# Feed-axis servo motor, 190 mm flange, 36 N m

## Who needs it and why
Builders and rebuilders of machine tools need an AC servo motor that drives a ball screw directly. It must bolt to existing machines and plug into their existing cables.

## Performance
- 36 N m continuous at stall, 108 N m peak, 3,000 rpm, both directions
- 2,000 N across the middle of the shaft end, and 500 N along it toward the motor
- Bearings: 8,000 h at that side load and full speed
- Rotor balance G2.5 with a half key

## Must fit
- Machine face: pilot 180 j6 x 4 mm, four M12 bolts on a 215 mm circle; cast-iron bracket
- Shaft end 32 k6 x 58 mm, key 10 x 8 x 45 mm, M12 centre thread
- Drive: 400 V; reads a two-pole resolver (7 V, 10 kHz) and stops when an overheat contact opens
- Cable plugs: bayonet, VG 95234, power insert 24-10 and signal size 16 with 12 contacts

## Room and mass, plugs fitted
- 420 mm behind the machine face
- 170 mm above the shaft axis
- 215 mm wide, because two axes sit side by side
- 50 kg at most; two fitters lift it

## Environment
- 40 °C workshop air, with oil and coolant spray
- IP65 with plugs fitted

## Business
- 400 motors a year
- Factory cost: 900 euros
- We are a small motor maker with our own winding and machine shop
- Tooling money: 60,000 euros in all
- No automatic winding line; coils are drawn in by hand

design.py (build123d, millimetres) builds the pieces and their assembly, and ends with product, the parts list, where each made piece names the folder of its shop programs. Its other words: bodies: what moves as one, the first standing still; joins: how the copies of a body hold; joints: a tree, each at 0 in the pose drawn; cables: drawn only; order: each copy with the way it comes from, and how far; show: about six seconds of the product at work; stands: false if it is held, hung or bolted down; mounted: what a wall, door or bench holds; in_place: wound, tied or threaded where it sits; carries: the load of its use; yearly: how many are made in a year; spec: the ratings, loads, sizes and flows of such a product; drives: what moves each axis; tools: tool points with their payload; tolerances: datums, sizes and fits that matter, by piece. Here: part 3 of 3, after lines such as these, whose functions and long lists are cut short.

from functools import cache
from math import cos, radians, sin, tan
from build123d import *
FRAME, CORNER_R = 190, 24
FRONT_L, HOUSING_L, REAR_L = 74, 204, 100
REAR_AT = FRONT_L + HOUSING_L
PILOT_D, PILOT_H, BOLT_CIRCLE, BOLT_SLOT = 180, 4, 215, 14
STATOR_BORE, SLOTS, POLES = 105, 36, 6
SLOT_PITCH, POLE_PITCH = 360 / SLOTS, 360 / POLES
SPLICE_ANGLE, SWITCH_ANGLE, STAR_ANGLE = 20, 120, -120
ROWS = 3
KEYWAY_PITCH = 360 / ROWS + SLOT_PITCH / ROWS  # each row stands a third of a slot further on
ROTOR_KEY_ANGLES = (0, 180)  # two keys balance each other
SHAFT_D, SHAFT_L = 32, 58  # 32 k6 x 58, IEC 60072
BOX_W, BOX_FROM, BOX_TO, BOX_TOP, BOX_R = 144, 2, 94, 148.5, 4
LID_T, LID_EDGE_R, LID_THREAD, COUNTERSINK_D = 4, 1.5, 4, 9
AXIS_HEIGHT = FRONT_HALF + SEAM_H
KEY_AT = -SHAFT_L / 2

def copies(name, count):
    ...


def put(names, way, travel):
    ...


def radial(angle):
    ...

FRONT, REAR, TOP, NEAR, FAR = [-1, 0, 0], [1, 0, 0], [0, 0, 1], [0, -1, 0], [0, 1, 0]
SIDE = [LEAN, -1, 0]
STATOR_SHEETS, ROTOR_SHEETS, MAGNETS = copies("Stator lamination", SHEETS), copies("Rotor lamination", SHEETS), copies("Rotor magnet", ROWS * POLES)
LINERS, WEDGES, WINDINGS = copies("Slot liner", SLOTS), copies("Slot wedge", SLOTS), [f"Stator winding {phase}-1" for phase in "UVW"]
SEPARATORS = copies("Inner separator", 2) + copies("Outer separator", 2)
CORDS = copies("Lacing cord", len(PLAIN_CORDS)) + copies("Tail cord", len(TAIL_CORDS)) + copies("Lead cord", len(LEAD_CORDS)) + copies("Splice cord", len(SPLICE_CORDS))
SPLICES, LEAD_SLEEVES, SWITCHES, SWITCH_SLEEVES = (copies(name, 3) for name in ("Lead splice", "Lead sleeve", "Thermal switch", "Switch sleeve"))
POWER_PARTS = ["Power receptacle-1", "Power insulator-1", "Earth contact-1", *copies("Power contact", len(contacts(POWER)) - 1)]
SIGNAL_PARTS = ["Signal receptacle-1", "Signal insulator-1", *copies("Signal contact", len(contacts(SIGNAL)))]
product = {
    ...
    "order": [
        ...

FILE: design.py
        {"group": "stator", "steps": [
            {"put": ["@stator pack"]},
            put(LINERS, REAR, 150),
            *[{"put": [winding], "in_place": "wound"} for winding in WINDINGS],
            put(WEDGES, FRONT, 170),  # right behind the coils, before the end turns are formed
            put(SEPARATORS[0::2], FRONT, 20),
            put(SEPARATORS[1::2], REAR, 20),
            # the tails are stripped and crimped cold
            put("Star splice-1", radial(STAR_ANGLE - 90), 15),
            put("Star sleeve-1", radial(STAR_ANGLE - 90), 25),
            put(SPLICES, radial(SPLICE_ANGLE + 90), 10),
            put(LEAD_SLEEVES, radial(SPLICE_ANGLE + 90), 25),
            put(SWITCH_SLEEVES, REAR, 20),
            put(SWITCHES, radial(SWITCH_ANGLE + 90), 25),
            {"put": CORDS, "in_place": "tied"},  # then the stator is dipped in varnish and baked
        ]},
        put("@stator", FRONT, 210),  # into the hot housing, along the jig's guide rod, down to the shoulder
        {"group": "rear end", "steps": [
            {"put": ["Rear shield-1"]},
            put("Rear insert-1", FRONT, 40),  # then its bore is ground true to the spigot, and the shield is washed
            put("Wave spring-1", FRONT, 40),
            put(copies("Grommet", 2), FRONT, 40),
            put("O-ring-2", FRONT, 20),
        ]},
        put("@rear end", REAR, 100),  # the lugs and the thermal plug pass the grommets while the bore is still empty
        put(copies("Rear screw", 4), REAR, 120),
        {"group": "front end", "steps": [
            {"put": ["Front shield-1"]},
            put("Front insert-1", REAR, 80),  # then its bore is ground true to the spigot, and the shield is washed
            put(["Front bearing inner ring-1", "Front bearing outer ring-1"], REAR, 80),
            put("Bearing retainer-1", REAR, 60),
            put(copies("Retainer screw", 4), REAR, 60),
            put("O-ring-1", REAR, 20),
        ]},
        {"group": "drive end", "steps": [
            {"put": ["Shaft-1"]},
            # rings and packs go on at 180 C, and grip as they cool; a press sleeve that bears on its whole face pushes each pack home
            put("Balance ring-1", REAR, 275),
            *[put(key, radial(angle), 20) for key, angle in zip(copies("Rotor key", 2), ROTOR_KEY_ANGLES)],
            *[put(f"@rotor pack {row + 1}", REAR, 265) for row in range(ROWS)],
            put("Balance ring-2", REAR, 130),
            *[put(magnet, radial(k % POLES * POLE_PITCH - k // POLES * KEYWAY_PITCH), 15) for k, magnet in enumerate(MAGNETS)],
            {"put": ["Rotor band-1"], "in_place": "wound"},
            put("Resolver key-1", FAR, 10),  # then the rotor is balanced to G2.5, with a half key in the shaft end
            put(["Rear bearing inner ring-1", "Rear bearing outer ring-1"], REAR, 90),
            put("@front end", FRONT, 150),  # pressed on by the inner ring, with a tube through the seal's seat
            put("Circlip-1", FRONT, 80),
            put("Shaft seal-1", FRONT, 70),
        ]},
        # upright, and guided at both ends before the magnets reach the bore: the jig's quill holds the shaft end,
        # and a mandrel on the resolver's seat and thread runs in a bush in the rear hub
        put("@drive end", FRONT, 300),
        put(copies("Front screw", 4), FRONT, 100),
        put(["Resolver stator-1", "Resolver rotor-1"], REAR, 80),
        put("Resolver nut-1", REAR, 60),
        put(copies("Resolver clamp", 3), REAR, 80),
        put(copies("Clamp screw", 3), REAR, 80),  # tightened with the resolver turned to zero, while direct current from U to V holds the rotor
        put(["Terminal board-1", *copies("Terminal", 3)], TOP, 70),
        put(copies("Board screw", 2), TOP, 80),
        # the receptacles come with their leads crimped on; lugs, plug and socket pass through the holes in the wall
        put(["Power gasket-1", "Signal gasket-1"], FRONT, 10),
        put(POWER_PARTS, FRONT, 30),
        put(SIGNAL_PARTS, FRONT, 30),
        put(copies("Power screw", 4) + copies("Signal screw", 4), FRONT, 40),
        put("Earth lug-1", TOP, 70),
        put("Earth washer-1", TOP, 70),
        put("Earth spring washer-1", TOP, 70),
        put("Earth screw-1", TOP, 80),
        put(copies("Phase lug", 3), TOP, 60),
        put(copies("Twin lug", 3), TOP, 60),
        put(copies("Terminal screw", 3), TOP, 60),
        put("Thermal socket-1", TOP, 70),
        put("Socket screw-1", TOP, 80),
        {"put": ["Thermal plug-1"], "path": [[-12, 0, 0], [0, 0, 70]]},
        put("Resolver plug-1", REAR, 50),
        put("Cover O-ring-1", REAR, 10),
        put("Rear cover-1", REAR, 10),
        put(copies("Cover screw", 4), REAR, 20),
        put("Lid gasket-1", TOP, 10),
        put("Box lid-1", TOP, 10),
        put(copies("Lid screw", 4), TOP, 20),
        put("Drain plug-1", NEAR, 20),
        put("Port plug-1", SIDE, 20),
        put("Rating plate-1", SIDE, 10),
        put(copies("Plate rivet", 4), SIDE, 10),
        put("Shaft key-1", FAR, 15),
    ],
    "show": [{"move": {"shaft": 720}, "seconds": 1.5}, {"move": {"shaft": 630}, "seconds": 0.7}, {"move": {"shaft": 1080}, "seconds": 2, "steady": True}, {"move": {"shaft": 0}, "seconds": 2}],
    "carries": [{"on": ["Shaft-1"], "newtons": 2000}],
    "stands": False,
    "mounted": ["Front shield-1"],
    "spec": {
        "grams": 41000,
        "size": [SHAFT_L + REAR_AT + REAR_L, FRAME, AXIS_HEIGHT + BOX_TOP + LID_T],
        "volts": 400,
        "ip": 65,
        "mates": [["Front shield-1", f"PCD {BOLT_CIRCLE}"]],
        "loads": [{"on": "Shaft-1", "newtons": 2000, "way": [0, 0, -1], "at": [KEY_AT, 0, AXIS_HEIGHT]}, {"on": "Shaft-1", "newtons": 500, "way": REAR, "at": [-SHAFT_L, 0, AXIS_HEIGHT]},
                  {"joint": "shaft", "newton_metres": 108}],
    },
}
